**Hotel delivery robot: product brief**

**Who and why**
- Hotels want towels, meals and parcels taken to rooms when few staff are on duty. The robot drives alone, uses the lifts and hands over from one closed compartment.
- It is sold through dealers, whose technicians do the first repairs with hand tools.

**Load and handover**
- 10 kg; goods 240 wide × 220 deep × 220 high, put in and taken out level.
- Compartment floor at least 500 mm up. Whole robot at most 1,100 mm high, so that staff use its touch screen standing.
- Door opens in 4 s or less, presses on a trapped hand with at most 60 N, stays shut against a 200 N pull, and lasts 50,000 cycles.

**Driving**
- Turns on the spot in a 700 mm passage.
- 0.8 m/s; ramps of 6 degrees; square sills of 10 mm; gaps of 30 mm.
- Sees people, feet and stair edges in time.
- Stop button within standing reach. Without power it stays put on a ramp; switched off, staff can still free it and push it.
- 8 hours on a charge.
- At most 55 kg empty, for a two-person lift.

**Must work with**
- The existing dock: two level sprung bars, 110 and 138 mm above the floor, 29.4 V and 5 A, with an infrared beacon. The robot's contacts must be safe to touch.
- Hotel Wi-Fi, 4G, and lift units on 433 MHz.

**Environment**
- Indoors, on carpet and tile. Drinks will be spilled in the compartment.

**Service**
- A technician changes the battery with the body covers on.

**Making**
- 3,000 a year.
- We assemble service robots from bought drives and electronics. We have no welders, and can't paint plastic covers.

## Design

**What the brief asks of the structure**

Loaded, the robot is 47 + 10 = 57 kg. On 6 degrees it pulls back with 57 × 9.81 × sin 6° = 58 N. Sills, a side push at the head and a pull on the shut door are the other cases that set sizes.

**Turning and standing on six wheels**

1. *Drive wheels on the centre line.* Two driven wheels stand 360 apart, with castors ahead and behind. Driven wheels at the rear, say 145 behind the centre, would need only one pair of castors, but a 250 radius body would then sweep 395, or 790 across. Turning about its middle, this body sweeps about 506, charge contacts included.

2. *Hub motors.* Direct-drive 165 mm wheels need no gearbox or chain. The ramp asks 58 × 0.0825 / 2 = 2.4 N m of each; they are rated at 5 and peak at 12. At 173 rpm they reach 1.5 m/s.

3. *Brakes that fall in without power.* Each wheel has a spring-applied brake of 4 N m, against the same 2.4. A button releases both for pushing.

4. *Sprung drive wheels.* With six rigid wheels, a sill under the castors would lift the driven tyres. Each motor therefore sits in a milled aluminium trailing arm with 12 mm of travel each way. A 62 N spring, 165 from the pivot, puts 62 × 165 / 125 = 82 N on the tyre; with the wheel's own weight, the two tyres carry about 240 N. The pivot is 64 high and 125 ahead of the axle, so half of the thrust becomes extra tyre load.

5. *A soft leaf between the arms.* The castors stand only 60 to each side, and their 220 N resists 13 N m, or about 14 N at the head. A spring-steel leaf of 22 × 2.5 joins the arms and adds about 3 N for each mm of wheel difference. On a 10 mm one-sided sill it takes 30 N from the other tyre's 120. A stiff bar would steady the body better but lift that tyre.

**A door that needs no room in the corridor**

6. *It drops.* A hinged door would swing some 300 into the passage. A rising one would lift its top edge from 892 to about 1,167, over the limit of 1,100. The dropping door, 196 in radius, passes 3 behind the fixed lower panel into the space under the doorway.

7. *Two belts on one shaft.* One belt could let the door tilt and jam. A cross shaft drives a belt at each side, and four ball-bearing rollers run in two aluminium tracks. At 110 mm/s the 275 stroke takes 2.5 s.

8. *A worm gear is the lock.* The pulleys' pitch radius is 11.5, so 0.65 N m gives 57 N; less 12 N of door, about 45 N reaches a hand. Current is limited, and a safety edge or a stall reverses the door. When it opens, its weight adds to the push, and 57 + 12 = 69 N would be over the 60 allowed. The controller must therefore limit the motor to 0.4 N m on the way down, for 35 + 12 = 47; so far one limit serves both ways. Pulled down with 200 N, the shut door puts 212 × 0.0115 = 2.4 N m on a gearbox that holds 6.

**Frame without a weld**

9. *Plates and posts.* Laser-cut steel plates are stacked on posts and bent channels, and screwed. The castor bridges are 6 thick, to take M5 threads; the frame's other flat plates are 3, with clinch nuts for M4 and larger. Four aluminium bars carry the compartment and, with the two tracks, the head. At two tracks a robot, an extrusion die pays, and the track's fin also closes the doorway's side.

10. *Aluminium top shelf.* At 0.8 kg it saves 1.5 kg over steel, nearly 0.9 m above the floor.

**Covers that hide radios and cameras**

11. *Moulded in their final colour.* White ABS and black polycarbonate need no paint. Formed sheet would need ribs, screw bosses and sound ducts bonded on; 3,000 a year carries the moulds. Plastic also lets the aerials lie inside.

12. *Black that passes infrared.* Crown and lower panel hide two depth cameras that look down for feet and stair edges. A 270 degree laser scanner looks through a slot on the leading side; ultrasonic and drop sensors fill in.

13. *A one-piece ABS liner* keeps spills in, with its screw heads bedded in silicone.

**Power and wiring**

- The battery is 25.2 V × 20 Ah = 504 Wh. At a mean of 55 W, eight hours take 440 Wh.
- The charge contacts stand 3 proud of the skirt, so the dock's bars touch metal only. Diodes keep them dead to the touch.
- The stop button first has the wheels braked by the motors; about a second later a relay cuts wheels and door, and the brakes fall in.
- Motor leads hang in a free bow for the suspension. One trunk climbs through grommets. The crown's buttons part at one plug.

**Bought**

Hub motors, servo drive, castors, battery, door motor, pulleys, belts, rollers, scanner, cameras, computer, radios, tablet and switches.

**Making**

- Plates and brackets: laser-cut, bent where needed, then powder coated or zinc plated.
- Arms: milled from sawn bar. Posts and uprights: sawn and tapped.
- Covers and liner: injection moulded; side holes across the draw are drilled in jigs, which saves slides.

**Assembly**

1. Join the wheel units with the leaf and set them on the bottom plate; add bridges, castors and pillars.
2. Fit the power board, drive, springs and deck, then the scanner; the battery goes in from below.
3. Fit skirts, light band and base cover.
4. Build the upper frame. Loop all three endless belts over the shaft before its bearings are screwed down.
5. Fit electronics, cargo shelf, door and liner, then the head.
6. Screw on the crown from below with the door shut, then the panel and shells. Magnetic strips hide the shell screws.

**Check against the brief**

Three needs are still missed: standing firm against a push at the crown, pushing with the battery flat or out, and 60 N from the opening door. The model that follows has neither the wider base nor the supply socket called for below, nor the door's lower limit, and all three hold up its release.

| Target | Verdict |
|---|---|
| Goods 240 × 220 × 220 | Met: room 280 × 245 × 320; doorway 272 wide, 250 high over the lowered door |
| 10 kg | To be tested over sills |
| Compartment floor 500 | Met: 560 |
| Height 1,100 | Met: 970 |
| 700 passage | Met: sweeps about 506; the wider base must be checked for it again |
| 55 kg | Met: 47; the wider base is still to be weighed |
| 0.8 m/s | Met on the flat: 1.5 available; the buyer has still to be asked about 0.5 down ramps |
| 6 degree ramp, driving and parked | To be tested for grip, on carpet and tile; torque is enough, 2.4 N m against 5 and 4 |
| 10 mm sill | To be tested: about 160 N on the leading castors needs some 150 N of thrust, 6.2 N m a wheel |
| 30 mm gap | To be tested: crossed straight, a castor sinks 3; turned along the gap, its 22 wide wheel drops in, so the controller must bar turns there |
| Seeing people, feet, stairs | To be tested |
| Stop button | Met: 930 high, in the crown's rear wall |
| Pushing when off | Met with a charged battery in; missed with it flat or out, when the brakes drag with 97 N |
| 8 hours | To be tested: 440 of 504 Wh |
| Door in 4 s | Met: 2.5 |
| 60 N on a hand | Closing to be tested: 45 calculated; opening missed at 69 until the lower limit is set, then to be tested at 47 |
| 200 N on the shut door | To be tested: gearbox has margin, belt teeth take 18 N each |
| 50,000 cycles | To be tested |
| Dock | Met for the contacts, at 110 and 138, and for 5 A; homing on the beacon to be tested |
| Wi-Fi, 4G, lift radio | Range to be tested in the covers |
| Spills | To be tested |
| Battery change | Met, with the robot laid over or on a stand: one hatch, four screws, plug reached from below |
| Repairs with hand tools | Met for drives, boards and covers, all screwed or plugged; exchange of glued sensors and soldered buttons has to be worked out |
| No welds, no painted plastic | Met |

**Trade-offs, and what must change**

- A steady push of about 75 N on the side of the crown may overturn the empty robot, and lighter pushes make it lean. From the door side, with the far castors against a sill, 47 × 9.81 × 0.125 / 0.93 = 62 N is enough, since their tyres can stand only 125 from the middle. The wheels must stand wider apart, and the castors farther out both sideways and lengthwise: the 700 passage leaves room, but the stance has to be worked out, and a wider base weighs more.
- It should take sills square and slowly: the castors are unsprung, and one-sided edges can slew it. How far, and how the drives correct it, must be worked out before release.
- A hard stop, loaded and downhill, can lift the trailing castors. The servo drive must hold every stop to the 4 N m a wheel that the stop button asks for, which keeps them down. On 6 degrees that leaves 2 × 4 / 0.0825 − 58 = 39 N to slow 57 kg, and from 0.8 m/s the stop would take 0.47 m. The controller must therefore hold the speed down ramps to 0.5 m/s, for a stop in 0.18 m; from 0.8 on the flat it takes 0.19. Neither limit is in the model yet.
- With the battery out or flat, pushing means dragging the brakes: 2 × 4 / 0.0825 = 97 N. At the crown that could overturn it, so the brake release needs a socket for an outside 24 V supply. Its place in the covers has to be worked out, and so has its input on the power board, which must feed the brakes without charging a flat battery.
- The lowered door's edge stands 17 above the sill and 57 above the compartment's floor; goods lifted over it stay level, with 250 − 220 = 30 to spare.

design.py (build123d, millimetres) builds the pieces and their assembly, and ends with product, the parts list, where each made piece names the folder of its shop programs. Its other words: bodies: what moves as one, the first standing still; joins: how the copies of a body hold; joints: a tree, each at 0 in the pose drawn; stops: copies that meet at the end of a range; couples: gears, screws, belts and cables; rolls: how it runs on the floor; springs: their two ends; order: each copy with the way it comes from, and how far; show: about six seconds of the product at work; along: threaded on before the wire is fixed; carries: the load of its use; yearly: how many are made in a year; spec: the ratings, loads, sizes and flows of such a product; drives: what moves each axis; tools: tool points with their payload; harnesses: wires and cables with their ends, holds and runs, cut to length. Part 1 of 4:

FILE: design.py
"""Hotel delivery robot: a round two-wheel carrier with one compartment behind a door that drops.

The door faces -y ("front"). The scanner looks toward +y ("rear"), the usual way of travel.
The covers share the robot's own origin, since they are cut from one skin.
"""

import math
from functools import cache

from build123d import *


UP = (Align.CENTER, Align.CENTER, Align.MIN)
DOWN = (Align.CENTER, Align.CENTER, Align.MAX)
SIDES = (-1, 1)
TOP, UNDER, FRONT, REAR, LEFT, RIGHT = (0, 0, 1), (0, 0, -1), (0, -1, 0), (0, 1, 0), (-1, 0, 0), (1, 0, 0)
FAR = 1200
PITCH = {3: 0.5, 4: 0.7, 5: 0.8, 6: 1, 10: 1.5}
CLEAR = {3: 3.4, 4: 4.5, 5: 5.5, 6: 6.6}
NUT_HOLE = {3: 4.2, 4: 5.4, 5: 6.4}  # for self-clinching nuts


def tan(degrees):
    return math.tan(math.radians(degrees))


def polar(r, degrees, centre=(0, 0)):
    return centre[0] + r * math.cos(math.radians(degrees)), centre[1] + r * math.sin(math.radians(degrees))


def pattern(dx, dy, centre=(0, 0)):
    """Two or four points, dx and dy to each side of a centre."""
    return [(centre[0] + x, centre[1] + y) for y in sorted({-dy, dy}) for x in sorted({-dx, dx})]


def at(point, up=(0, 0, 1), x=None):
    """The place at a point whose z axis is up."""
    return Location(Plane(point, x_dir=x or ((0, 1, 0) if abs(up[0]) > 0.9 else (1, 0, 0)), z_dir=up))


def above(points, z):
    return [Pos(x, y, z) for x, y in points]


def below(points, z):
    return [at((x, y, z), (0, 0, -1)) for x, y in points]


# ---------------------------------------------------------------- skin
WALL, SHELL_WALL = 3, 4
SEAM = 0.3  # half the gap between a front and a rear half
BAND_Z0, BAND_Z1, BAND_R0, BAND_R1, BAND_BORE = 222, 243, 245, 243.5, 230
SKIRT_Z0 = 36
SKIRT_LINE = ((221, SKIRT_Z0), (241, 82), (249, 128), (249.5, 175), (BAND_R0, BAND_Z0))  # radius, height
SHELL_Z0 = BAND_Z1 + 0.5
WAIST_LINE = ((246, 230), (220.5, 370), (209, 510), (207.5, 650), (210.5, 790), (213, 930))  # radius, height
RIM_LINE = [(-244, 295), (-226, 329), (-201, 386), (-175, 466), (-148, 600), (-141, 700), (-139, 785), (-133, 826), (-110, 849), (-70, 864),
            (0, 882), (60, 896), (105, 903), (146, 889), (168, 850), (181, 794), (191, 762), (203, 746), (230, 731)]  # the white body from the side: y, z
REAR_DRAW = 16  # the rear shell leaves its mould at this angle, so that its rising rim is no undercut
SHELL_SCREW_Y, SHELL_SCREW_Z = 10, (470, 600, 742)
CORE_R, CORE_GAP = 202, 0.6  # the black crown and lower panel, and the gap round them
SLOT_Z0, SLOT_Z1, SLOT_R, SLOT_APEX = 266, 294, 238, 172  # the scanner's slot and the wedge that closes it
STRIP_W, STRIP_Z0, STRIP_Z1, STRIP_T = 42, 417, 768, 1.6
STRIP_MAGNETS, MAGNET_D, MAGNET_HOLE = [(10, 450), (-10, 582), (10, 724)], 6, 9  # y, z on the right strip; their bosses pass through the shells
DOME_R, DOME_Y, DOME_TOP = 1430, 340, 975  # the crown's top is part of a sphere whose summit lies behind the robot
CROWN_EDGE, CROWN_DRAFT, CROWN_DIP_Z, CROWN_HEM_Z = 10, 0.6, 732, 850
BROW_LINE = [(176, -166), (150, -139), (132, -122), (112, -110), (92, -108), (74, -117), (42, -128), (0, -132)]  # the crown's edge over the door, in plan
BROW_Z = 880
BEZEL_W, BEZEL_L, BEZEL_R = 206, 162, 14
SCREEN_W, SCREEN_L, SCREEN_Y, SCREEN_Z, SCREEN_TILT = 172, 128, 85, 956.5, 10
SCREEN = Plane(Pos(0, SCREEN_Y, SCREEN_Z) * Rot(SCREEN_TILT, 0, 0))
GRILLE_X, GRILLE_Y, GRILLE_PITCH, GRILLE_STEP, GRILLE_ROWS = 124, -6, 8, 6, (4, 5, 6, 5, 6, 5, 5, 4, 4, 3, 3, 2, 2)  # holes in each row, front to rear
MIC_Y, MIC_R = -68, 28
MIC_PORTS = [(0, 0), *[polar(MIC_R, a) for a in range(30, 360, 60)]]
DOOR_R, DOOR_Z0, DOOR_Z1, DOOR_SHOULDER, DOOR_ROOF, DOOR_W, DOOR_BACK = 196, 596, 872, 52, 13, 301, -107
SILL_Z, PANEL_Z0, PANEL_HALF_ANGLE = 600, 370, 59
CREASE_ANGLE, CREASE_DEPTH, CREASE_W = 50, 1.2, 6  # the sill's line runs on into the white shell on each side, and fades out
BUTTON_Z, BUTTON_STEP = 930, 17  # stop, power and brake release stand in the crown's rear wall, so many degrees apart
STOP_HOLE, POWER_HOLE = 16.5, 12.2  # for buttons of sizes 16 and 12 to IEC 60947-5-1
CONTACT_Z, CONTACT_W, CONTACT_H, CONTACT_T, CONTACT_DEPTH, CONTACT_SCREW_X = (110, 138), 36, 9, 0.8, 18, 27
CONTACT_PROUD = 3  # the contacts stand out of the skirt, so that the dock's bars bear on them alone
EYE_Z, EYE_D = 168, 8
SONAR_X, SONAR_Z, SONAR_D = 60, 150, 18

# ---------------------------------------------------------------- chassis
HEAVY_PLATE, PLATE, SHEET = 6, 3, 2
BOTTOM_Z, BRIDGE_Z, DECK_Z = 31, 94, 216  # undersides
BOTTOM_TOP, BRIDGE_TOP, DECK_TOP = BOTTOM_Z + PLATE, BRIDGE_Z + HEAVY_PLATE, DECK_Z + PLATE
WHEEL_R, WHEEL_W, WHEEL_X, RIM_R, AXLE_D, AXLE_FLATS = 82.5, 45, 180, 64, 16, 14
# The two wheel carriers trail from pivots ahead of the axle, and each follows the floor on its own spring. The twist beam between them is a soft
# anti-roll leaf, which helps the castors to steady the body sideways. The pivots' height turns half of the thrust into load on the tyres, and half of the braking force into load on the castors.
CARRIER_X, CARRIER_W, CARRIER_Y0, CARRIER_L, CARRIER_Z0, CARRIER_H = 138, 27, -55, 193, 51, 38
CARRIER_Z1 = CARRIER_Z0 + CARRIER_H
AXLE_SEAT = CARRIER_Z1 - WHEEL_R + AXLE_FLATS / 2  # depth of the slot; the axle stands 0.5 proud, so that the cap clamps it
AXLE_SLOT = AXLE_D + 0.2
CAP_W, CAP_L, CAP_T, CAP_HOLES = 25, 46, 10, pattern(6.5, 15)
PIVOT_Y, PIVOT_Z, PIVOT_D, PIVOT_L, PIVOT_THREAD, PIVOT_PLAY = 125, 64, 12, 30, 10, 0.4  # shoulder screw to ISO 7379
SWING = (-5.5, 5.6)  # degrees: the wheels drop and rise 12
BUSH_D, BUSH_L, BUSH_FLANGE, BUSH_WALL, BUSH_PRESS, BUSH_CHAMFER = 14, 12, 20, 1, 0.05, 1  # in a bore of H7, which strays 0.018
BLOCK_T, BLOCK_W, BLOCK_H, BLOCK_HOLES = 16, 30, 45, pattern(0, 8)
BLOCK_X = CARRIER_X + CARRIER_W / 2 + BUSH_WALL + PIVOT_PLAY + BLOCK_T / 2
BLOCK_SCREWS = [(s * BLOCK_X, PIVOT_Y + y) for s in SIDES for _, y in BLOCK_HOLES]
BEAM_Y, BEAM_W, BEAM_T, BEAM_L = 73, 22, 2.5, 2 * CARRIER_X + CARRIER_W
BEAM_TOP, BEAM_SLOT = PIVOT_Z + BEAM_T / 2, BEAM_W + 0.4  # it lies level with the pivots, so that the carriers don't bend it on edge
BEAM_THREADS = pattern(6, 0, (0, BEAM_Y))
BEAM_HOLES = [(s * CARRIER_X + x, 0) for s in SIDES for x, _ in BEAM_THREADS]
POST_Y, POST_D, POST_L = -40, 15, 105
DROOP_Y, DROOP_EAR_W = 40, 28  # the bottom plate's ears carry the lower buffers, and end under the carriers' outer faces, clear of the tyres
POSTS, DROOP_STOPS, BUMP_D, BUMP_H = pattern(CARRIER_X, 0, (0, POST_Y)), pattern(CARRIER_X, 0, (0, DROOP_Y)), 15, 8
# Each spring gives 62 N at 3.3 N/mm, so the drive wheels carry 240 N at rest and the castors the rest. With 10 kg aboard, a 12 mm step takes a thrust
# of 150 N, under which the tyres carry 320 N. All wheels stay down when each brakes with 4 N m, on the flat or down 7 degrees; both tyres stay down when one runs onto a step of 12.
SPRING_D, SPRING_WIRE, SPRING_COILS, SPRING_FREE, SEAT_D, SEAT_DEPTH = 24, 2.5, 12, 148.5, 24.5, 3
SPRING_Z = CARRIER_Z1 - SEAT_DEPTH
SPRING_L = DECK_Z - SPRING_Z
CASTORS, CASTOR_D, CASTOR_W, CASTOR_TRAIL, CASTOR_PLATE, CASTOR_T = pattern(60, 145), 75, 22, 20, 60, 2.5  # they swivel 2 clear of the kick strip
CASTOR_HOLES = pattern(23, 23)
CASTOR_SCREWS = [(x + dx, y + dy) for x, y in CASTORS for dx, dy in CASTOR_HOLES]
INNER_PILLARS, END_PILLARS = pattern(108, 54), pattern(0, 190)
PILLARS, PILLAR_AF, PILLAR_L = [END_PILLARS[0], *INNER_PILLARS, END_PILLARS[1]], 13, DECK_Z - BRIDGE_TOP
BATTERY_W, BATTERY_T, BATTERY_H, HATCH_SCREWS = 170, 89, 180, pattern(50, 55)
BRIDGE_GROMMET, BRIDGE_GROMMET_HOLE = (-86, -84), 25  # for the battery's lead
DRIVE_AT, DRIVE_SIZE = (0, 120), (116, 97, 31)
DROP_AT, DROP_SIZE = pattern(32, 0, (0, 204)), (16, 14, 12)
POWER_AT, POWER_SIZE = (0, -118), (140, 110)
BOARD_T, BOARD_LIFT, BOARD_MARGIN = 1.6, 10, 5
SKIRT_TABS, TAB_SEAT = [(-176, 128), (-82, 202), (82, 202), (176, 128)], 6  # of the rear half
SKIRT_SCREWS = [(x, s * y) for s in SIDES for x, y in SKIRT_TABS]
WELL_D, WELL_Z, WELL_DRAFT = 11, BAND_Z0 + 2 * WALL, 1.5  # the base cover's screw wells stand on the rear tabs
ACCESS_HOLE, SPACER_L = 8, 40
SCANNER_Y, SCANNER_Z, SCANNER_W, SCANNER_HOLES = 202, 233, 50, pattern(20, 0)
SEAT_SCREWS = pattern(47, 0, (0, SCANNER_Y))
DECK_GROMMETS, GROMMET_HOLE = [(15, -75), (0, 125)], 30
VENT_AT = (-118, 115)  # the fan draws air from under the robot through slots that lie over no board

# ---------------------------------------------------------------- upper frame
SHELF_Z, CARGO_Z, ROOF_Z = 296, 555, 880  # undersides
SHELF_TOP, CARGO_TOP, ROOF_TOP = SHELF_Z + PLATE, CARGO_Z + SHEET, ROOF_Z + PLATE
ROOF_FRONT = -102
RISER_L, RISER_W, RISER_H, RISER_HOLES = 180, 32, SHELF_Z - DECK_TOP, pattern(70, 0)
RISERS = [Location((-98, 24, DECK_TOP), 37), Location((98, 24, DECK_TOP), -37), Location((0, -150, DECK_TOP), 180)]  # in the scanner's blind sector
RISER_SCREWS = [tuple((place * Pos(*hole)).position)[:2] for place in RISERS for hole in RISER_HOLES]
UPRIGHT_W, UPRIGHT_T, UPRIGHT_L, UPRIGHT_X1, UPRIGHT_ENDS = 40, 10, ROOF_Z - SHELF_TOP, 195, pattern(11, 0)
UPRIGHT_X0, REAR_UPRIGHT_X, REAR_UPRIGHT_Y0 = UPRIGHT_X1 - UPRIGHT_T, 80, 158
SIDE_UPRIGHTS = [Location((s * (UPRIGHT_X0 + UPRIGHT_T / 2), 0, SHELF_TOP), -90 * s) for s in SIDES]
REAR_UPRIGHTS = [Pos(s * REAR_UPRIGHT_X, REAR_UPRIGHT_Y0 + UPRIGHT_T / 2, SHELF_TOP) for s in SIDES]
UPRIGHT_SCREWS = [tuple((place * Pos(*hole)).position)[:2] for place in SIDE_UPRIGHTS + REAR_UPRIGHTS for hole in UPRIGHT_ENDS]
FLANGE_SCREW, FLANGE_SCREW_Z = 6.5, 541
CARGO_W, CARGO_L, CARGO_Y0, CARGO_CORNER, LINER_DRAFT, MOUTH_W = 280, 245, -98, 50, 0.6, 272
CARGO_MIDDLE = (0, CARGO_Y0 + CARGO_L / 2)
LINER_SCREWS = pattern(55, 45, CARGO_MIDDLE)
COMPUTER_AT, COMPUTER_SIZE = (-106, 68), (130, 40, 115)
ROUTER_AT, ROUTER_SIZE = (-63, 48), (84, 26, 70)
RADIO_AT, RADIO_SIZE = (-150, 60), (50, 22, 45)
CONTROL_AT, CONTROL_SIZE = (105, 78), (120, 100)
FAN_AT, FAN_W, FAN_T, FAN_HOLES = (-14, 8), 60, 15, pattern(25, 25)  # under the liner, where nothing drips
SHELF_GROMMETS, ROOF_GROMMETS, SMALL_GROMMET_HOLE = [(42, 6), (0, 125)], pattern(173, 0, (0, 42)), 20
CROWN_FRONT, CROWN_REAR = pattern(179, 0, (0, -58)), pattern(166, 0, (0, 80))  # outside the liner, where a driver reaches from below
SPEAKER_AT, SPEAKER_SIZE = pattern(137, 0, (0, 32)), (64, 42, 38)
LAMP_AT, LAMP_SIZE = (0, -16), (140, 22, 8)
MIC_SIZE, MIC_FOAM, MIC_GAP = (70, 68, 13), 3, 2
GASKET_FOAM, GASKET_T = 5, 3.4  # free and fitted
TABLET_W, TABLET_L, TABLET_T, TABLET_HOLES = 190, 146, 11, pattern(37.5, 25, (0, -24))
TABLET_FACE = SCREEN.offset(-WALL - GASKET_T)
TABLET_BACK = TABLET_FACE.offset(-TABLET_T)
STAND_W, STAND_Y0, STAND_Y1, STAND_FOOT = 96, 24, 104, 22
STAND_SCREWS = [(x, y) for y in (STAND_Y0 - 14, STAND_Y1 + 14) for x in (-35, 35)]
CAMERA_TILT, CAMERA_SIZE, CAMERA_DROP, CAMERA_HOLES = 35, (90, 25, 25), 27, pattern(22.5, 0)
CAMERA_FOOT_HOLES, CAMERA_STAND_HOLES, CAMERA_STAND_H, CAMERA_PLATE_W = pattern(18, 0, (0, 11)), pattern(18, 0, (0, 15)), 164, 58
CAMERA_X = 8  # this centres the stereo pair
CAMERA_STAND, CAMERA_BRACKET = Pos(CAMERA_X, -134, SHELF_TOP), Pos(CAMERA_X, 176, ROOF_Z)  # behind the lower panel; behind the crown's rear wall
CAMERA_STAND_SEAT = Pos(0, 0, CAMERA_STAND_H) * Rot(90 + CAMERA_TILT, 0, 0) * Pos(0, CAMERA_DROP, PLATE / 2)
CAMERA_SEAT = Pos(0, 0, -SHEET / 2) * Rot(-90 - CAMERA_TILT, 0, 0) * Pos(0, CAMERA_DROP, SHEET / 2)
CAMERAS = [CAMERA_STAND * CAMERA_STAND_SEAT, CAMERA_BRACKET * CAMERA_SEAT]  # both look down, and see feet and stair edges from 150 and 340 beyond the skirt
CAMERA_FEET = [[tuple((place * Pos(*hole)).position)[:2] for hole in points] for place, points in ((CAMERA_STAND, CAMERA_STAND_HOLES), (CAMERA_BRACKET, CAMERA_FOOT_HOLES))]

# ---------------------------------------------------------------- door drive
LINING_W, LINING_T, LINING_Z0 = 297, 1.5, 592
DOOR_TRAVEL, DOOR_BOSS_X, DOOR_BOSS_Y, DOOR_BOSS_Z = 275, 138, DOOR_BACK - LINING_T - SHEET, (630, 775)
WIPER_SIZE, EDGE_SIZE, EDGE_SOCKET = (250, 7, 5), (270, 14, 12), (62, 1)
EDGE_Y = ROOF_FRONT + EDGE_SIZE[1] / 2
TRACK_X0, TRACK_T, TRACK_Y, TRACK_W, GROOVE_W, GROOVE_DEPTH = 156, 13, -76, 40, 19.5, 8
TRACK_X, TRACK_ENDS = TRACK_X0 + TRACK_T / 2, pattern(0, 15)
JAMB_X0, JAMB_T, JAMB_Y0, JAMB_W = 154.5, 2.5, -117, 27
TRACK_SCREWS = [(s * TRACK_X, TRACK_Y + y) for s in SIDES for _, y in TRACK_ENDS]
ROLLER_D, ROLLER_W, ROLLER_Z, BUFFER_D = 19, 6, (625, 785), 10
BUFFER_Z = (ROLLER_Z[0] - DOOR_TRAVEL - (ROLLER_D + BUFFER_D) / 2, ROLLER_Z[1] + (ROLLER_D + BUFFER_D) / 2)
DOOR_CARRIER_X, DOOR_CARRIER_Z0, DOOR_CARRIER_Z1 = 153, 608, 792  # its outer face
PANEL_SCREW_X, PANEL_SCREW_Z = 164.5, (400, 570)
BELT_PITCH, BELT_W, BELT_BACK, BELT_LAND, PULLEY_TEETH = 3, 9, 0.8, 0.38, 24  # HTD 3M
PULLEY_R, PULLEY_MID = PULLEY_TEETH * BELT_PITCH / (2 * math.pi), 13.85  # pitch radius; from the hub's end to the belt's middle
# The motor runs at 0.65 N m, but its gearbox holds 6 at rest: 200 N on the shut door put 2.4 N m on it, and 18 N on each of the 12 belt teeth in mesh.
LIFT_BELT_L, MOTOR_BELT_L, BELT_X = 816, 150, 168
LIFT_SPAN, MOTOR_SPAN = [(length - PULLEY_TEETH * BELT_PITCH) / 2 for length in (LIFT_BELT_L, MOTOR_BELT_L)]
SHAFT_Y, SHAFT_HEIGHT, SHAFT_D, SHAFT_PLAY, SHAFT_L, SHAFT_FLAT, FLAT_L = -32, 15, 8, 0.02, 352, 7, 14
SHAFT_Z = SHELF_TOP + SHAFT_HEIGHT
IDLER_Z, IDLER_SCREW_Z = SHAFT_Z + LIFT_SPAN, (682, 716)
PILLOW_X, PILLOW_HOLE = 138, 21  # KP08
PILLOW_SCREWS = pattern(PILLOW_X, PILLOW_HOLE, (0, SHAFT_Y))
MOTOR_X, MOTOR_RISE = 72, 25
MOTOR_Y, MOTOR_Z = polar(MOTOR_SPAN, 180 - MOTOR_RISE, (SHAFT_Y, SHAFT_Z))
MOTOR = at((MOTOR_X, MOTOR_Y, MOTOR_Z), (1, 0, 0), (0, 0, -1))
MOTOR_HOLES, MOTOR_HUB_X, MOTOR_FEET = pattern(24, 15, (-11, 0)), MOTOR_X + 3.5, pattern(0, 13, (MOTOR_X + 33, MOTOR_Y))
HUBS = [(PULLEY_MID - BELT_X, -1), (BELT_X - PULLEY_MID, 1), (MOTOR_HUB_X, 1)]  # on the cross shaft: the hub's end, and the way the teeth lie
SET_SCREW_AT = 3.75
CLAMP_Y, CLAMP_Z, CLAMP_L, CLAMP_T, CLAMP_SCREW = SHAFT_Y - PULLEY_R - BELT_BACK, 650, 24, 4, 8.5
SWITCH_Z, SWITCH_HOLES = (CLAMP_Z - DOOR_TRAVEL, CLAMP_Z), pattern(0, 9)


# ================================================================ shared features
def block(x=(-FAR, FAR), y=(-FAR, FAR), z=(-FAR, FAR)):
    """A box between the given limits."""
    x, y, z = sorted(x), sorted(y), sorted(z)
    return Solid.make_box(x[1] - x[0], y[1] - y[0], z[1] - z[0], Plane((x[0], y[0], z[0])))


def holes(points, d):
    """Round holes in the open sketch."""
    with Locations(*points):
        Circle(d / 2, mode=Mode.SUBTRACT)


def turned(*points):
    """A round body about z from (radius, z) points."""
    with BuildPart() as body:
        with BuildSketch(Plane.XZ):
            Polygon(*points, align=None)
        revolve(axis=Axis.Z)
    return body.part


def cut(tool, places):
    """Takes a tool out of the open part at each place."""
    add([place * tool for place in places], mode=Mode.SUBTRACT)


def countersink(depth):
    """For ISO 10642 M3, under z = 0."""
    return turned((0, -depth), (1.7, -depth), (1.7, -1.7), (4.9, 1.5), (0, 1.5))


def pilot_depth(d, depth):
    return depth + 3 * PITCH[d]


def tapped(d, depth):
    """A blind thread under z = 0, with the rest of its drilled hole."""
    core, deep = (d - PITCH[d]) / 2, pilot_depth(d, depth)
    return turned((0, 0), (0, -deep - core * tan(31)), (core, -deep), (core, -depth), (d / 2, -depth), (d / 2, 0))


def pin(d, length, draft=0):
    """A round pin from z = 0 down; with draft it grows as it goes."""
    return turned((0, 0), (0, -length), (d / 2 + length * tan(draft), -length), (d / 2, 0))


def bent(points, t):
    """The section of a sheet whose middle follows the points, with an inner radius of one thickness."""
    line = [Vector(*p) for p in points]
    normals = [Vector(0, 0, 1).cross(b - a).normalized() for a, b in zip(line, line[1:])]
    pairs = list(zip(normals[:1] + normals, normals + normals[-1:]))
    offsets = [(a + b) * (t / 2 / (1 + a.dot(b))) for a, b in pairs]
    with BuildSketch() as section:
        Polygon(*[p - o for p, o in zip(line, offsets)], *[p + o for p, o in zip(line, offsets)][::-1], align=None)
        for p, o, (a, b) in list(zip(line, offsets, pairs))[1:-1]:
            inward = o if a.cross(b).Z > 0 else -o
            fillet(section.vertices().sort_by_distance(p + inward)[0], t)
            fillet(section.vertices().sort_by_distance(p - inward)[0], 2 * t)
    return section.sketch


# ================================================================ skin
@cache
def barrel(line, inset=0, side=1):
    """A smooth round body through (radius, height) sections, less inset on the radius; side is the half that is used."""
    with BuildPart() as body:
        for r, z in line:
            with BuildSketch(Plane((0, 0, z), x_dir=(0, -side, 0), z_dir=(0, 0, 1))):
                Circle(r - inset)
        loft()
    return body.part


@cache
def reach(line, across, z):
    """How far out a barrel's skin lies at height z, that far to one side of its middle."""
    return round(max(point.X for point, _ in barrel(line).solid().find_intersection_points(Axis((0, across, z), (1, 0, 0)))), 1)


def front_sector(half_angle):
    with BuildPart() as sector:
        with BuildSketch():
            Polygon((0, 0), polar(FAR, -90 - half_angle), polar(FAR, -90 + half_angle), align=None)
        extrude(amount=FAR)
    return sector.part


@cache
def under_rim(inset=0):
    """All that lies under the white body's side outline, less inset."""
    line = Edge.make_spline([Vector(*p) for p in RIM_LINE])
    points = [Vector(*p) + line.tangent_at(Vector(*p)).cross(Vector(0, 0, 1)) * inset for p in RIM_LINE]
    with BuildPart() as body:
        with BuildSketch(Plane.YZ):
            with BuildLine():
                Spline(*points)
                Polyline(points[-1], (300, points[-1].Y), (300, 0), (-300, 0), (-300, points[0].Y), points[0])
            make_face()
        extrude(amount=300, both=True)
    return body.part


def shell_screws(side):
    """A shell's countersunk screws, which the side strips hide."""
    return [at((s * (reach(WAIST_LINE, SHELL_SCREW_Y, z) - 0.5), side * SHELL_SCREW_Y, z), (s, 0, 0)) for s in SIDES for z in SHELL_SCREW_Z]


STRIPS = [Rot(0, 0, 180), Location()]
KEEPERS = [strip * at((UPRIGHT_X1, y, z), RIGHT) for strip in STRIPS for y, z in STRIP_MAGNETS]  # steel screw heads in the side uprights


def magnet_holes(side):
    return [place * Pos(0, 0, reach(WAIST_LINE, y, z) + 0.6 - UPRIGHT_X1) for place, (y, z) in zip(KEEPERS, 2 * STRIP_MAGNETS) if place.position.Y * side > 0]


def gate_land():
    """A small flat along the draw, at the middle of the rear shell's lower edge"""
    return Pos(0, reach(WAIST_LINE, 0.1, SLOT_Z1) - 3, SLOT_Z1) * Rot(REAR_DRAW, 0, 0)


def sill_crease():
    """A straight V that grazes the shell's skin at the front."""
    root = CREASE_DEPTH - reach(WAIST_LINE, 0.1, SILL_Z)
    with BuildPart() as crease:
        with BuildSketch(Plane.YZ):
            Polygon((root, SILL_Z), *[(root - 2 * CREASE_DEPTH, SILL_Z - s * CREASE_W) for s in SIDES], align=None)
        extrude(amount=40, both=True)
    return crease.part


@cache
def shell_moulding(side):
    """Half of the white body, whose rim turns in to meet the black core."""
    z0, lean = (SHELL_Z0, 0) if side < 0 else (SLOT_Z1, REAR_DRAW)
    with BuildPart() as ribs:  # they lie along the draw, and bear on the side uprights above and below each screw
        for s in SIDES:
            with BuildSketch(Plane.YZ.offset(s * UPRIGHT_X0)):
                with Locations(*[Location((side * SHELL_SCREW_Y, z), 90 - 90 * side + lean) for z in SHELL_SCREW_Z]):
                    with Locations((0, -5.5), (0, 5.5)):
                        Polygon((-15, -0.6), (85, -1.6), (85, 1.6), (-15, 0.6), align=None)
            extrude(amount=s * 35)
        with BuildSketch():
            Polygon(*[(s * x, side * y) for s in SIDES for x, y in [(UPRIGHT_X1, -20), (UPRIGHT_X1, UPRIGHT_W / 2), (UPRIGHT_X1 - 2, 100)][::s]], align=None)
        extrude(amount=FAR, dir=(0, 0, 1), mode=Mode.SUBTRACT)
        add(barrel(WAIST_LINE, SHELL_WALL / 2, side), mode=Mode.INTERSECT)
    with BuildPart() as half:
        add(barrel(WAIST_LINE, 0, side))
        add(under_rim(), mode=Mode.INTERSECT)
        add(block(y=(-10 * side, FAR * side)), mode=Mode.INTERSECT)
        fillet(half.faces().filter_by(GeomType.EXTRUSION).edges().filter_by(lambda e: abs(e.center().X) > 120), 4)
        add(barrel(WAIST_LINE, SHELL_WALL, side) & under_rim(WALL), mode=Mode.SUBTRACT)
        Cylinder(CORE_R + CORE_GAP, FAR, align=UP, rotation=(0, 0, -90 * side), mode=Mode.SUBTRACT)
        add(ribs.part)
        add(block(y=(side * SEAM, side * FAR), z=(z0, FAR)), mode=Mode.INTERSECT)
        if side > 0:
            add(gate_land() * block((-60, 60), (-20, 20), (-10, 0)), mode=Mode.SUBTRACT)
        else:
            cut(sill_crease(), [Rot(0, 0, s * CREASE_ANGLE) for s in SIDES])
    return half.part


def make_front_shell():
    with BuildPart() as shell:
        add(shell_moulding(-1))
        cut(countersink(6), shell_screws(-1))
        cut(pin(MAGNET_HOLE, 7), magnet_holes(-1))
    return shell.part


def make_rear_shell():
    with BuildPart() as shell:
        add(shell_moulding(1))
        cut(countersink(6), shell_screws(1))
        cut(pin(MAGNET_HOLE, 7), magnet_holes(1))
    return shell.part


def make_side_strip():
    """It hides the shells' screws, and pulls off its three magnets."""
    feet = [at((UPRIGHT_X1 + 0.5, y, z), LEFT) for y, z in STRIP_MAGNETS]
    with BuildPart() as strip:
        with BuildSketch(Plane.YZ.offset(UPRIGHT_X0)):
            with Locations((0, (STRIP_Z0 + STRIP_Z1) / 2)):
                SlotOverall(STRIP_Z1 - STRIP_Z0, STRIP_W, rotation=90)
        extrude(amount=50)
        add(barrel(WAIST_LINE, -STRIP_T), mode=Mode.INTERSECT)
        add(barrel(WAIST_LINE, -0.05), mode=Mode.SUBTRACT)
        with BuildPart():  # a magnet is bonded in each boss
            add([place * pin(MAGNET_D + 2, 25, 0.55) for place in feet])
            cut(pin(MAGNET_D + 0.1, 25, -0.55), feet)
            add(barrel(WAIST_LINE, -STRIP_T / 2), mode=Mode.INTERSECT)
    return strip.part


@cache
def crown_drum(inset=0):
    z0, height = CROWN_DIP_Z - 10 - inset, 270
    r0 = CORE_R - inset + (CROWN_DIP_Z - z0) * tan(CROWN_DRAFT)
    with BuildPart() as drum:
        with Locations(Location((0, 0, z0), -90)):
            Cone(r0, r0 - height * tan(CROWN_DRAFT), height, align=UP)
    return drum.part


@cache
def crown_body(inset=0):
    """The crown as a solid, less inset: a drafted drum under the dome, the raised screen bezel, and the brow over the door."""
    brow = [(x, y + 1.2 * inset) for x, y in BROW_LINE + [(-x, y) for x, y in BROW_LINE[-2::-1]]]
    lean = Vector(0, tan(1.5), 1)
    with BuildPart() as bezel:
        with BuildSketch(SCREEN.offset(-inset)):
            RectangleRounded(BEZEL_W - 1.6 * inset, BEZEL_L - 1.6 * inset, BEZEL_R - inset)
        extrude(amount=-30, taper=-(SCREEN_TILT + 2))
        fillet(bezel.faces().filter_by(SCREEN).sort_by(Axis.Z)[-1].edges(), 4 - inset)
    with BuildPart() as body:
        add(crown_drum(inset))
        with Locations((0, DOME_Y, DOME_TOP - DOME_R)):
            Sphere(DOME_R - inset, rotation=(0, 90, 0), mode=Mode.INTERSECT)
        fillet(body.faces().filter_by(GeomType.SPHERE).edges(), CROWN_EDGE - inset)
        with BuildSketch(Plane(Vector(0, 0, BROW_Z) - lean * 200)):
            with BuildLine():
                Spline(*brow)
                Polyline(brow[-1], (-250, -250), (250, -250), brow[0])
            make_face()
        extrude(amount=300, dir=lean, mode=Mode.SUBTRACT)
        if not inset:
            fillet(body.faces().filter_by(GeomType.EXTRUSION).edges().filter_by(lambda e: e.center().Z > CROWN_DIP_Z), 3)
        add(bezel.part)
    return body.part


def crown_hem():
    """What lies under the crown's lower edge, which the white shells hide."""
    with BuildPart() as hem:
        with BuildSketch(Plane.YZ.offset(-400)):
            Polygon((-400, 0), (400, 0), (400, CROWN_DIP_Z), (176, CROWN_DIP_Z), (130, CROWN_HEM_Z), (-50, CROWN_HEM_Z), (-125, 800), (-400, 800), align=None)
        extrude(amount=800)
    return hem.part


def door_room():
    return door_body(-1.2) & block(y=(-FAR, DOOR_BACK + 8))


BUTTON_R = CORE_R - (BUTTON_Z - CROWN_DIP_Z) * tan(CROWN_DRAFT)
STOP, POWER, RELEASE = [Rot(0, 0, k * BUTTON_STEP) * Pos(0, BUTTON_R, BUTTON_Z) * Rot(CROWN_DRAFT - 90, 0, 0) for k in (0, 1, -1)]
BUTTON_HOLES = ((STOP, STOP_HOLE), (POWER, POWER_HOLE), (RELEASE, POWER_HOLE))


def nut_seat(button, across):
    """A button's nut, backed off from the panel of 2 that it is drawn for until its rim meets the inside of the crown's wall."""
    return button * Pos(0, 0, math.sqrt((BUTTON_R - WALL) ** 2 - (across / 2) ** 2) - BUTTON_R + SHEET)


def crown_moulding():
    """Black to the eye and clear to infrared: the rear depth camera looks through its wall."""
    grille = [(s * (GRILLE_X + (k + row % 2 / 2) * GRILLE_PITCH), GRILLE_Y + row * GRILLE_STEP) for s in SIDES for row, count in enumerate(GRILLE_ROWS) for k in range(count)]
    feet = below(CROWN_FRONT, ROOF_TOP) + below(CROWN_REAR, ROOF_TOP + SPACER_L)
    ducts = below([(x, MIC_Y + y) for x, y in MIC_PORTS], ROOF_TOP + MIC_SIZE[2] + MIC_GAP)
    with BuildPart() as bosses:  # four take a brass insert, and seven lead the sound to the microphones
        add([place * pin(10, 40, 1) for place in feet] + [place * pin(6, 30, 0.6) for place in ducts])
        cut(turned((0, 0), (0, -40), (2.1, -40), (2.5, -7), (2.5, 0)), feet)
        add(crown_body(WALL / 2), mode=Mode.INTERSECT)
    with BuildPart() as crown:
        add(crown_body())
        add(crown_body(WALL), mode=Mode.SUBTRACT)
        add(crown_hem(), mode=Mode.SUBTRACT)
        add(door_room(), mode=Mode.SUBTRACT)
        add(bosses.part)
        cut(pin(2.8, 30, -0.8), ducts)
        with BuildSketch(Plane.XY.offset(895)):
            with Locations((0, SCREEN_Y)):
                RectangleRounded(SCREEN_W, SCREEN_L, 2)
            with Locations(*grille):
                Circle(1.5)
        extrude(amount=100, mode=Mode.SUBTRACT)
    return crown.part


def make_crown():
    with BuildPart() as crown:
        add(crown_moulding())
        for place, d in BUTTON_HOLES:
            cut(pin(d, 3 * WALL), [place * Pos(0, 0, WALL)])
    return crown.part


@cache
def door_body(inset=0):
    r, z = DOOR_R - inset, DOOR_Z1 - inset * (1 - tan(DOOR_ROOF))
    with BuildPart() as body:
        with BuildSketch(Plane.YZ) as section:
            Polygon((0, 0), (r, 0), (r, z), (0, z + r * tan(DOOR_ROOF)), align=None)
            fillet(section.vertices().sort_by_distance((r, z))[0], DOOR_SHOULDER - inset)
        revolve(axis=Axis.Z)
    return body.part


DOOR_BOSSES = [at((s * DOOR_BOSS_X, DOOR_BOSS_Y, z), (0, 1, 0)) for s in SIDES for z in DOOR_BOSS_Z]


def door_plan(inset=0):
    """All that lies between the door's drafted sides and ahead of its rear edge, less inset."""
    x, y = DOOR_W / 2 - inset, DOOR_BACK - inset
    with BuildPart() as room:
        with BuildSketch():
            Polygon((x, y), (-x, y), polar(FAR, -93, (-x, y)), polar(FAR, -87, (x, y)), align=None)
        extrude(amount=FAR)
    return room.part


def make_door():
    with BuildPart() as door:
        add(door_body())
        add(door_body(WALL), mode=Mode.SUBTRACT)
        add(door_plan() & block(z=(DOOR_Z0, FAR)), mode=Mode.INTERSECT)
        with BuildPart():  # each boss takes a brass insert
            add([place * pin(10, 36, 0.6) for place in DOOR_BOSSES])
            cut(turned((0, 0), (0, -36), (2.15, -36), (2.5, -7), (2.5, 0)), DOOR_BOSSES)
            add(door_body(WALL / 2), mode=Mode.INTERSECT)
    return door.part


def make_door_lining():
    """The compartment's front wall: it keeps the goods over the liner, and drops with the door"""
    roof = [(x, round(max(point.Z for point, _ in door_body(WALL + 1).solid().find_intersection_points(Axis((x, DOOR_BACK - LINING_T, 0), TOP))), 1)) for x in (LINING_W / 2, 128, 100, 0)]
    rim = roof + [(-x, z) for x, z in roof[-2::-1]]
    with BuildPart() as lining:
        with BuildSketch(Plane.XZ.offset(-DOOR_BACK)) as outline:
            with BuildLine():
                Polyline(rim[-1], (-LINING_W / 2, LINING_Z0), (LINING_W / 2, LINING_Z0), rim[0])
                for k in (0, 2, 4):
                    ThreePointArc(*rim[k:k + 3])
            make_face()
            fillet(outline.vertices().group_by(Axis.Y)[0], 4)
            holes([(s * DOOR_BOSS_X, z) for s in SIDES for z in DOOR_BOSS_Z], 5.5)
        extrude(amount=LINING_T, dir=FRONT)
    return lining.part


PANEL_BOSSES = [at((s * PANEL_SCREW_X, TRACK_Y - TRACK_W / 2, z), (0, 1, 0)) for s in SIDES for z in PANEL_SCREW_Z]


def make_lower_panel():
    """Of the crown's grade: the front depth camera looks through it."""
    with BuildPart() as panel:
        with BuildSketch(Plane.XY.offset(PANEL_Z0)):
            Circle(CORE_R + WALL)
            Circle(CORE_R - WALL, mode=Mode.SUBTRACT)
        extrude(amount=SILL_Z - PANEL_Z0)
        add(front_sector(PANEL_HALF_ANGLE), mode=Mode.INTERSECT)
        add([place * pin(11.5, 40, 1) for place in PANEL_BOSSES])  # screw wells behind the shell
        Cylinder(CORE_R, FAR, align=UP, mode=Mode.INTERSECT)
        cut(pin(7, 40, 1), [place * Pos(0, 0, -WALL) for place in PANEL_BOSSES])
        cut(pin(4, 2 * WALL), PANEL_BOSSES)
    return panel.part


CONTACTS = [at((0, -reach(SKIRT_LINE, 0, z) - CONTACT_PROUD, z), (0, 1, 0)) for z in CONTACT_Z]
CONTACT_BOSSES = [place * Pos(s * CONTACT_SCREW_X, 0, CONTACT_DEPTH) for place in CONTACTS for s in SIDES]
EYE = at((0, -reach(SKIRT_LINE, 0, EYE_Z), EYE_Z), (0, 1, 0))
SONARS = [at((s * SONAR_X, reach(SKIRT_LINE, SONAR_X, SONAR_Z), SONAR_Z), (0, -1, 0)) for s in SIDES]
SOCKET_DEPTH = 12  # of the collars that hold the eye and the sonars


def skirt_tab():
    """It lies flat on the deck round its screw, and is drafted from there to the wall."""
    with BuildPart() as tab:
        for y, width, under in ((-TAB_SEAT, 16, 0), (TAB_SEAT, 17.5, 0), (70, 24, -1.5)):
            with BuildSketch(Plane.XZ.offset(-y)):
                with Locations((0, under)):
                    Rectangle(width, 2 * WALL - under, align=(Align.CENTER, Align.MIN))
        loft(ruled=True)
    return tab.part


def skirt_moulding(side):
    """Half of the base's bowl, which hangs on the deck by four tabs."""
    sensors, d = ([EYE], EYE_D) if side < 0 else (SONARS, SONAR_D)
    collars = [place * Pos(0, 0, SOCKET_DEPTH) for place in sensors]
    with BuildPart() as skirt:
        add(barrel(SKIRT_LINE, 0, side))
        add(barrel(SKIRT_LINE, WALL, side), mode=Mode.SUBTRACT)
        add(block(y=(side * SEAM, side * FAR)), mode=Mode.INTERSECT)
        with BuildPart():
            add([Location((x, side * y, DECK_TOP), 90 - 90 * side) * skirt_tab() for x, y in SKIRT_TABS])
            add([place * pin(d + 4.4, 20, 1) for place in collars])
            if side < 0:
                add([place * pin(7, 20, 1) for place in CONTACT_BOSSES])
            add(barrel(SKIRT_LINE, WALL / 2, side), mode=Mode.INTERSECT)
        cut(pin(d + 0.4, 18, -0.5), collars)
        if side < 0:
            cut(pin(2.7, 10), CONTACT_BOSSES)
            with Locations(*CONTACTS):
                Box(CONTACT_W + 1, CONTACT_H + 1, 16, mode=Mode.SUBTRACT)
    return skirt.part


def skirt_holes(side):
    return above([(x, side * y) for x, y in SKIRT_TABS], BAND_Z0)


def make_front_skirt():
    with BuildPart() as skirt:
        add(skirt_moulding(-1))
        cut(pin(5.5, WALL), skirt_holes(-1))
    return skirt.part


def make_rear_skirt():
    with BuildPart() as skirt:
        add(skirt_moulding(1))
        cut(pin(5.5, WALL), skirt_holes(1))
    return skirt.part


def make_light_band():
    """A tinted opal channel: the outer wall glows, the inner one carries the LED strip."""
    h, r = BAND_Z1 - BAND_Z0, BAND_BORE
    with BuildPart() as band:
        with BuildSketch(Plane.XZ):
            Polygon((r, 0), (BAND_R0, 0), (BAND_R1, h), (BAND_R1 - 2.6, h), (BAND_R1 - 2.8, WALL), (r + 3, WALL), (r + 2.8, 16), (r + 0.2, 16), align=None)
        revolve(axis=Axis.Z, revolution_arc=180)
        add(block(y=(SEAM, FAR)), mode=Mode.INTERSECT)
        with BuildSketch():
            for x, y in SKIRT_TABS:
                with Locations(Location((x, y), math.degrees(math.atan2(y, x))) * Pos(12, 0)):
                    SlotOverall(40, 16)
            Circle(r + 1.5, mode=Mode.INTERSECT)
            holes(SKIRT_TABS, 5.5)
        extrude(amount=WALL)
    return band.part


def slot_wedge(inset):
    """The wedge that fills the scanner's blind sector, drafted for the mould."""
    with BuildPart() as wedge:
        for z in (SLOT_Z0 - 10, SLOT_Z1 + 10):
            apex = SLOT_APEX - 1.25 * inset - (z - SLOT_Z0) * tan(2)
            with BuildSketch(Plane.XY.offset(z)):
                Polygon((0, apex), (-400, apex - 302), (400, apex - 302), align=None)
        loft()
    return wedge.part


def cover_body(inset=0):
    with BuildPart() as body:
        with BuildSketch(Plane.XZ.rotated((0, 0, -90))) as section:
            Polygon((0, SHELL_Z0), (243 - inset, SHELL_Z0), (SLOT_R - inset, SLOT_Z0 - inset), (0, SLOT_Z0 - inset), align=None)
            fillet(section.vertices().sort_by_distance((SLOT_R, SLOT_Z0))[0], 4.5 - inset)
        revolve(axis=Axis.Z)
        add(slot_wedge(inset))
    return body.part


def cover_wells(out, top):
    """The screw wells up to a height, grown by out"""
    return [place * pin(WELL_D + 1.4 * out, top - WELL_Z + out, WELL_DRAFT) for place in below(SKIRT_TABS, WELL_Z - out)]


def make_base_cover():
    with BuildPart() as cover:
        add(cover_body())
        add(cover_body(WALL), mode=Mode.SUBTRACT)
        add(block(y=(SEAM, FAR), z=(0, SLOT_Z1)), mode=Mode.INTERSECT)
        add(cover_wells(WALL, SLOT_Z0 - 1))
        add(cover_wells(0, SLOT_Z0 + 1), mode=Mode.SUBTRACT)
        cut(pin(5.5, WALL), above(SKIRT_TABS, WELL_Z))
        with BuildSketch(Plane.XY.offset(SLOT_Z0 - 10)):
            with Locations((0, SCANNER_Y)):
                RectangleRounded(SCANNER_W + 2, SCANNER_W + 2, 5)
        extrude(amount=15, mode=Mode.SUBTRACT)
    return cover.part


def liner_body(out=0):
    """The cargo room, grown by out."""
    floor = CARGO_TOP + WALL
    with BuildPart() as body:
        with BuildSketch(Plane((*CARGO_MIDDLE, floor - out))) as plan:
            Rectangle(CARGO_W + 2 * out, CARGO_L + 2 * out)
            fillet(plan.vertices().group_by(Axis.Y)[-1], CARGO_CORNER + out)
            fillet(plan.vertices().group_by(Axis.Y)[0], 6 + out)
        extrude(amount=ROOF_Z + 60 - floor)
        draft(body.faces().sort_by(Axis.Z)[1:-1], Plane.XY.offset(floor), -LINER_DRAFT)
        fillet(body.faces().sort_by(Axis.Z)[0].edges(), 5 + out)
    return body.part


def liner_mouth():
    """What lies over the liner's rim, and the doorway in its front wall."""
    x0 = MOUTH_W / 2
    x1 = x0 + (ROOF_Z - SILL_Z) * tan(1)
    with BuildPart() as mouth:
        with BuildSketch(Plane.XZ):
            Polygon((-x0, SILL_Z), (x0, SILL_Z), (x1, ROOF_Z), (-x1, ROOF_Z), align=None)
        extrude(amount=400)
        add(block(z=(ROOF_Z - 1, FAR)))
    return mouth.part


def make_liner():
    with BuildPart() as liner:
        add(liner_body(WALL))
        add(liner_body(), mode=Mode.SUBTRACT)
        add(liner_mouth(), mode=Mode.SUBTRACT)
        cut(countersink(WALL), above(LINER_SCREWS, CARGO_TOP + WALL))
    return liner.part


# ================================================================ chassis and frame
def ears(centre, size, along_y=False):
    """The two fixing holes of a bought case, beyond its ends."""
    return pattern(0, size[0] / 2 + 6, centre) if along_y else pattern(size[0] / 2 + 6, 0, centre)


def board_holes(size, centre=(0, 0)):
    return pattern(size[0] / 2 - BOARD_MARGIN, size[1] / 2 - BOARD_MARGIN, centre) + [centre]


CASE_SCREWS = ears(COMPUTER_AT, COMPUTER_SIZE, True) + ears(ROUTER_AT, ROUTER_SIZE, True) + ears(RADIO_AT, RADIO_SIZE, True)
DROP_SCREWS = [p for centre in DROP_AT for p in ears(centre, DROP_SIZE)]
FAN_SCREWS = [(FAN_AT[0] + x, FAN_AT[1] + y) for x, y in FAN_HOLES]
HEAD_SCREWS = ears(LAMP_AT, LAMP_SIZE) + ears((0, MIC_Y), MIC_SIZE) + [p for centre in SPEAKER_AT for p in ears(centre, SPEAKER_SIZE, True)]

# The tapped holes of each plate, by thread; where a plate is thinner than the thread is wide, it takes clinch nuts
FRONT_BRIDGE_THREADS = {5: CASTOR_SCREWS[:8], 3: board_holes(POWER_SIZE, POWER_AT)}
REAR_BRIDGE_THREADS = {5: CASTOR_SCREWS[8:], 4: ears(DRIVE_AT, DRIVE_SIZE), 3: DROP_SCREWS}
SHELF_THREADS = {3: board_holes(CONTROL_SIZE, CONTROL_AT) + FAN_SCREWS}
ROOF_THREADS = {3: HEAD_SCREWS}
DECK_NUTS, SHELF_NUTS = SKIRT_SCREWS + SEAT_SCREWS, PILLOW_SCREWS + MOTOR_FEET + CAMERA_FEET[0] + CASE_SCREWS


def threads(table):
    for d, points in table.items():
        holes(points, d)


def make_bottom_plate():
    with BuildPart() as plate:
        with BuildSketch() as outline:
            Rectangle(2 * CARRIER_X - CARRIER_W - 8, 134)
            with Locations((0, DROOP_Y)):
                Rectangle(2 * CARRIER_X + CARRIER_W, DROOP_EAR_W)
            fillet(outline.vertices(), 5)
            RectangleRounded(BATTERY_W + 2, BATTERY_T + 2, 4, mode=Mode.SUBTRACT)
            holes(INNER_PILLARS, CLEAR[6])
            holes(HATCH_SCREWS, NUT_HOLE[5])
            holes(DROOP_STOPS, NUT_HOLE[4])
        extrude(amount=PLATE)
    return plate.part


def make_battery_hatch():
    with BuildPart() as hatch:
        with BuildSketch():
            RectangleRounded(BATTERY_W + 14, 128, 8)
            holes(HATCH_SCREWS, CLEAR[5])
        extrude(amount=PLATE)
    return hatch.part


def castor_bridge(side, horn, table):
    """It carries two castors; its rim and its two horns back the skirt against knocks."""
    with BuildPart() as bridge:
        with BuildSketch() as outline:
            with Locations((0, side * (BATTERY_T / 2 + 1 + 100))):
                Rectangle(2 * CARRIER_X - CARRIER_W - 8, 200)
            with Locations((0, side * (WHEEL_R + 12 + horn / 2))):
                Rectangle(FAR, horn)
            Circle(238, mode=Mode.INTERSECT)
            fillet(outline.vertices(), 5)
            holes([p for p in PILLARS if p[1] * side > 0], CLEAR[6])
            threads(table)
            if side > 0:
                holes(DROP_AT, 11)
                holes(BLOCK_SCREWS, CLEAR[6])
            else:
                holes([BRIDGE_GROMMET], BRIDGE_GROMMET_HOLE)
        extrude(amount=HEAVY_PLATE)
    return bridge.part


def make_front_bridge():
    return castor_bridge(-1, 24, FRONT_BRIDGE_THREADS)


def make_rear_bridge():
    """Its wider horns carry the pivot blocks."""
    return castor_bridge(1, 50, REAR_BRIDGE_THREADS)

def make_deck():
    with BuildPart() as deck:
        with BuildSketch():
            Circle(238)
            with Locations(*[(x, y + math.copysign(TAB_SEAT + 40, y)) for x, y in SKIRT_SCREWS]):  # for the roots of the skirts' tabs
                RectangleRounded(26, 80, 3, mode=Mode.SUBTRACT)
            holes(PILLARS + POSTS, CLEAR[6])
            holes(RISER_SCREWS, CLEAR[5])
            holes(DECK_GROMMETS, GROMMET_HOLE)
            holes(DECK_NUTS, NUT_HOLE[4])
            holes([(x, SCANNER_Y) for x, _ in SCANNER_HOLES], ACCESS_HOLE)
            with Locations(VENT_AT):
                with GridLocations(14, 0, 5, 1):
                    SlotOverall(50, 8, rotation=90, mode=Mode.SUBTRACT)
        extrude(amount=PLATE)
    return deck.part


END_THREAD, BUMP_THREAD = 12, 8  # depth of the threads in the ends of bars


def both_ends(points, length):
    return below(points, 0) + above(points, length)


def make_pillar():
    with BuildPart() as pillar:
        with BuildSketch():
            RegularPolygon(PILLAR_AF / 2, 6, major_radius=False)
        extrude(amount=PILLAR_L)
        cut(tapped(6, END_THREAD), both_ends([(0, 0)], PILLAR_L))
    return pillar.part


def make_guide_post():
    """It hangs from the deck inside the spring, and carries the bump stop."""
    with BuildPart() as post:
        Cylinder(POST_D / 2, POST_L, align=UP)
        cut(tapped(6, END_THREAD), above([(0, 0)], POST_L))
        cut(tapped(4, BUMP_THREAD), below([(0, 0)], 0))
    return post.part


def make_suspension_spring():
    return ring(SPRING_D - 2 * SPRING_WIRE, SPRING_D, 0, SPRING_L)


PIVOT_MOUTHS = [at((s * CARRIER_W / 2, PIVOT_Y, PIVOT_Z - CARRIER_Z1), (s, 0, 0)) for s in SIDES]
BEAM_SEAT = BEAM_TOP - CARRIER_Z1


def make_wheel_carrier():
    """A trailing arm: pivot at its nose, twist beam in the lower slot, axle in the upper one, spring on its tail."""
    with BuildPart() as carrier:
        with Locations((0, CARRIER_Y0 + CARRIER_L / 2)):
            Box(CARRIER_W, CARRIER_L, CARRIER_H, align=DOWN)
        Box(CARRIER_W, AXLE_SLOT, AXLE_SEAT, align=DOWN, mode=Mode.SUBTRACT)
        with Locations((0, BEAM_Y, BEAM_SEAT)):
            Box(CARRIER_W, BEAM_SLOT, CARRIER_H, align=DOWN, mode=Mode.SUBTRACT)
        with Locations(PIVOT_MOUTHS[0]):
            Hole(BUSH_D / 2)
        chamfer(carrier.edges().filter_by(GeomType.CIRCLE), BUSH_CHAMFER)
        cut(pin(SEAT_D, SEAT_DEPTH), [Pos(0, POST_Y)])
        cut(tapped(5, END_THREAD), above(CAP_HOLES, 0) + below(BEAM_THREADS, BEAM_SEAT))
    return carrier.part


BLOCK_EYE = at((BLOCK_T / 2, 0, PIVOT_Z - BRIDGE_Z), RIGHT)


def make_pivot_block():
    with BuildPart() as hanger:
        Box(BLOCK_T, BLOCK_W, BLOCK_H, align=DOWN)
        cut(pin(PIVOT_THREAD, BLOCK_T), [BLOCK_EYE])
        cut(tapped(6, END_THREAD), above(BLOCK_HOLES, 0))
    return hanger.part


def make_twist_beam():
    """A leaf of spring steel: it lets one wheel stand 1 higher than the other for each 3 N."""
    with BuildPart() as beam:
        Box(BEAM_L, BEAM_W, BEAM_T, align=DOWN)
        with Locations(*BEAM_HOLES):
            Hole(CLEAR[5] / 2)
    return beam.part


def make_axle_cap():
    with BuildPart() as cap:
        Box(CAP_W, CAP_L, CAP_T, align=UP)
        with Locations(*CAP_HOLES):
            Hole(CLEAR[5] / 2)
    return cap.part


def make_charge_contact():
    """A hat whose crown stands out of the skirt; its tail is a 6.3 x 0.8 tab to DIN 46244."""
    x, foot, end = (CONTACT_W - CONTACT_T) / 2, CONTACT_DEPTH + CONTACT_T / 2, CONTACT_SCREW_X + 9
    with BuildPart() as contact:
        with BuildSketch(Plane.XZ.offset(-CONTACT_H / 2)):
            add(bent([(3 - end, foot), (-x, foot), (-x, CONTACT_T / 2), (x, CONTACT_T / 2), (x, foot), (end, foot), (end, foot + 13)], CONTACT_T))
        extrude(amount=CONTACT_H)
        add([block(y=(s * 3.15, s * CONTACT_H), z=(foot + 5, FAR)) for s in SIDES], mode=Mode.SUBTRACT)
        with Locations(*pattern(CONTACT_SCREW_X, 0)):
            Hole(2)
    return contact.part


def make_scanner_seat():
    top, foot = SCANNER_Z - DECK_TOP - SHEET / 2, SHEET / 2
    with BuildPart() as seat:
        with BuildSketch(Plane.XZ.offset(-18)):
            add(bent([(-55, foot), (-34, foot), (-34, top), (34, top), (34, foot), (55, foot)], SHEET))
        extrude(amount=36)
        with Locations(*SCANNER_HOLES):
            Hole(CLEAR[3] / 2)
        with Locations(*[(x, 0) for x, _ in SEAT_SCREWS]):
            Hole(CLEAR[4] / 2)
    return seat.part


def make_riser():
    low, high, web = PLATE / 2, RISER_H - PLATE / 2, RISER_W - 12
    with BuildPart() as riser:
        with BuildSketch(Plane.YZ.offset(-RISER_L / 2)):
            add(bent([(-10, low), (web, low), (web, high), (-10, high)], PLATE))
        extrude(amount=RISER_L)
        with Locations(*RISER_HOLES):
            Hole(NUT_HOLE[5] / 2)
        with BuildSketch():  # notches clear the pillow blocks' nuts
            with Locations(*[place.inverse() * Pos(*screw, DECK_TOP) * Rot(place.orientation) * Pos(0, -10) for place, screw in zip(RISERS, PILLOW_SCREWS[2:])]):
                SlotCenterToCenter(20, 11, rotation=90)
        extrude(amount=RISER_H, mode=Mode.SUBTRACT)
    return riser.part


def make_lower_shelf():
    with BuildPart() as shelf:
        with BuildSketch() as outline:
            Circle(225)
            with Locations((0, SCANNER_Y + 20)):  # the scanner lifts out through this notch
                RectangleRounded(SCANNER_W + 6, SCANNER_W + 52, 5, mode=Mode.SUBTRACT)
            fillet(outline.vertices().filter_by(lambda v: v.Y > 215), 2)
            holes(RISER_SCREWS + UPRIGHT_SCREWS, CLEAR[5])
            holes(TRACK_SCREWS, CLEAR[4])
            holes(SHELF_GROMMETS, GROMMET_HOLE)
            holes([FAN_AT], FAN_W - 4)
            holes(SKIRT_SCREWS, ACCESS_HOLE)
            holes(SHELF_NUTS, NUT_HOLE[4])
            threads(SHELF_THREADS)
        extrude(amount=PLATE)
    return shelf.part


# Tapped through each upright, by thread: across its width, height over the floor
REAR_UPRIGHT_THREADS = {4: pattern(FLANGE_SCREW, 0, (0, FLANGE_SCREW_Z))}
SIDE_UPRIGHT_THREADS = REAR_UPRIGHT_THREADS | {3: [(s * SHELL_SCREW_Y, z) for s in SIDES for z in SHELL_SCREW_Z], 5: [(0, z) for z in IDLER_SCREW_Z]}


def upright_face(points):
    return [at((x, UPRIGHT_T / 2, z - SHELF_TOP), (0, 1, 0)) for x, z in points]


def upright(table):
    with BuildPart() as bar:
        Box(UPRIGHT_W, UPRIGHT_T, UPRIGHT_L, align=UP)
        cut(tapped(5, END_THREAD), both_ends(UPRIGHT_ENDS, UPRIGHT_L))
        for d, points in table.items():
            cut(pin(d, UPRIGHT_T), upright_face(points))
    return bar.part


KEEPER_HOLES = upright_face([(-y, z) for y, z in STRIP_MAGNETS])


def make_side_upright():
    with BuildPart() as bar:
        add(upright(SIDE_UPRIGHT_THREADS))
        with Locations(*KEEPER_HOLES):
            CounterSinkHole(1.5, 3.4, counter_sink_angle=90)
    return bar.part


def make_rear_upright():
    return upright(REAR_UPRIGHT_THREADS)


FLANGE_SCREWS = [place * Pos(x, -UPRIGHT_T / 2 - SHEET, FLANGE_SCREW_Z - SHELF_TOP) * Rot(90, 0, 0) for place in SIDE_UPRIGHTS + REAR_UPRIGHTS for x in (-FLANGE_SCREW, FLANGE_SCREW)]


def make_cargo_shelf():
    """A tray turned down at front and rear, with an arm to each side upright that passes behind the belts."""
    mid, x, y, drop = SHEET / 2, UPRIGHT_X0 - SHEET / 2, REAR_UPRIGHT_Y0 - SHEET / 2, -22
    with BuildPart() as shelf:
        with BuildSketch():
            Polygon(*[(s * u, v) for s in (1, -1) for u, v in [(142, -90), (142, -14), (165, -14), (165, 20), (142, 60), (142, 115), (105, 148)][::s]], align=None)
        extrude(amount=SHEET)
        with BuildSketch(Plane.XZ.offset(-20)):
            add(bent([(-x, drop), (-x, mid), (x, mid), (x, drop)], SHEET))
        extrude(amount=34)
        with BuildSketch(Plane.YZ.offset(-95)):
            add(bent([(CARGO_Y0, drop), (CARGO_Y0, mid), (y, mid), (y, drop)], SHEET))
        extrude(amount=190)
        cut(pin(5, SHEET), [Pos(0, 0, -CARGO_Z) * place for place in FLANGE_SCREWS])
        with Locations(*LINER_SCREWS):
            Hole(NUT_HOLE[3] / 2)
        with Locations(CARGO_MIDDLE):  # clears the stub of the liner's sprue
            Hole(6)
    return shelf.part


def make_top_shelf():
    """The compartment's ceiling; it carries all that lies under the crown."""
    with BuildPart() as shelf:
        with BuildSketch() as outline:
            Circle(196.5)
            with Locations((0, ROOF_FRONT)):
                Rectangle(FAR, FAR, align=(Align.CENTER, Align.MAX), mode=Mode.SUBTRACT)
            fillet(outline.vertices().group_by(Axis.Y)[0], 4)
            holes(UPRIGHT_SCREWS, CLEAR[5])
            holes(TRACK_SCREWS + STAND_SCREWS + CAMERA_FEET[1], CLEAR[4])
            holes(CROWN_FRONT + CROWN_REAR, 5.5)
            holes(ROOF_GROMMETS, SMALL_GROMMET_HOLE)
            threads(ROOF_THREADS)
            with Locations(LAMP_AT):
                SlotOverall(LAMP_SIZE[0] - 10, 14, mode=Mode.SUBTRACT)
            with Locations(Pos(0, EDGE_Y) * Pos(*EDGE_SOCKET)):
                RectangleRounded(12, 8, 1.5, mode=Mode.SUBTRACT)
        extrude(amount=PLATE)
    return shelf.part


TABLET_SCREWS = [Location(TABLET_BACK) * place for place in below(TABLET_HOLES, -SHEET)]


def make_tablet_stand():
    middle, foot = TABLET_BACK.offset(-SHEET / 2).origin, SHEET / 2
    front, rear = [(y, middle.Z - ROOF_TOP + (y - middle.Y) * tan(SCREEN_TILT)) for y in (STAND_Y0, STAND_Y1)]
    with BuildPart() as stand:
        with BuildSketch(Plane.YZ.offset(-STAND_W / 2)):
            add(bent([(STAND_Y0 - STAND_FOOT, foot), (STAND_Y0, foot), front, rear, (STAND_Y1, foot), (STAND_Y1 + STAND_FOOT, foot)], SHEET))
        extrude(amount=STAND_W)
        cut(pin(NUT_HOLE[4], SHEET), above(STAND_SCREWS, SHEET))
        cut(pin(CLEAR[4], SHEET), [Pos(0, 0, -ROOF_TOP) * place for place in TABLET_SCREWS])
    return stand.part
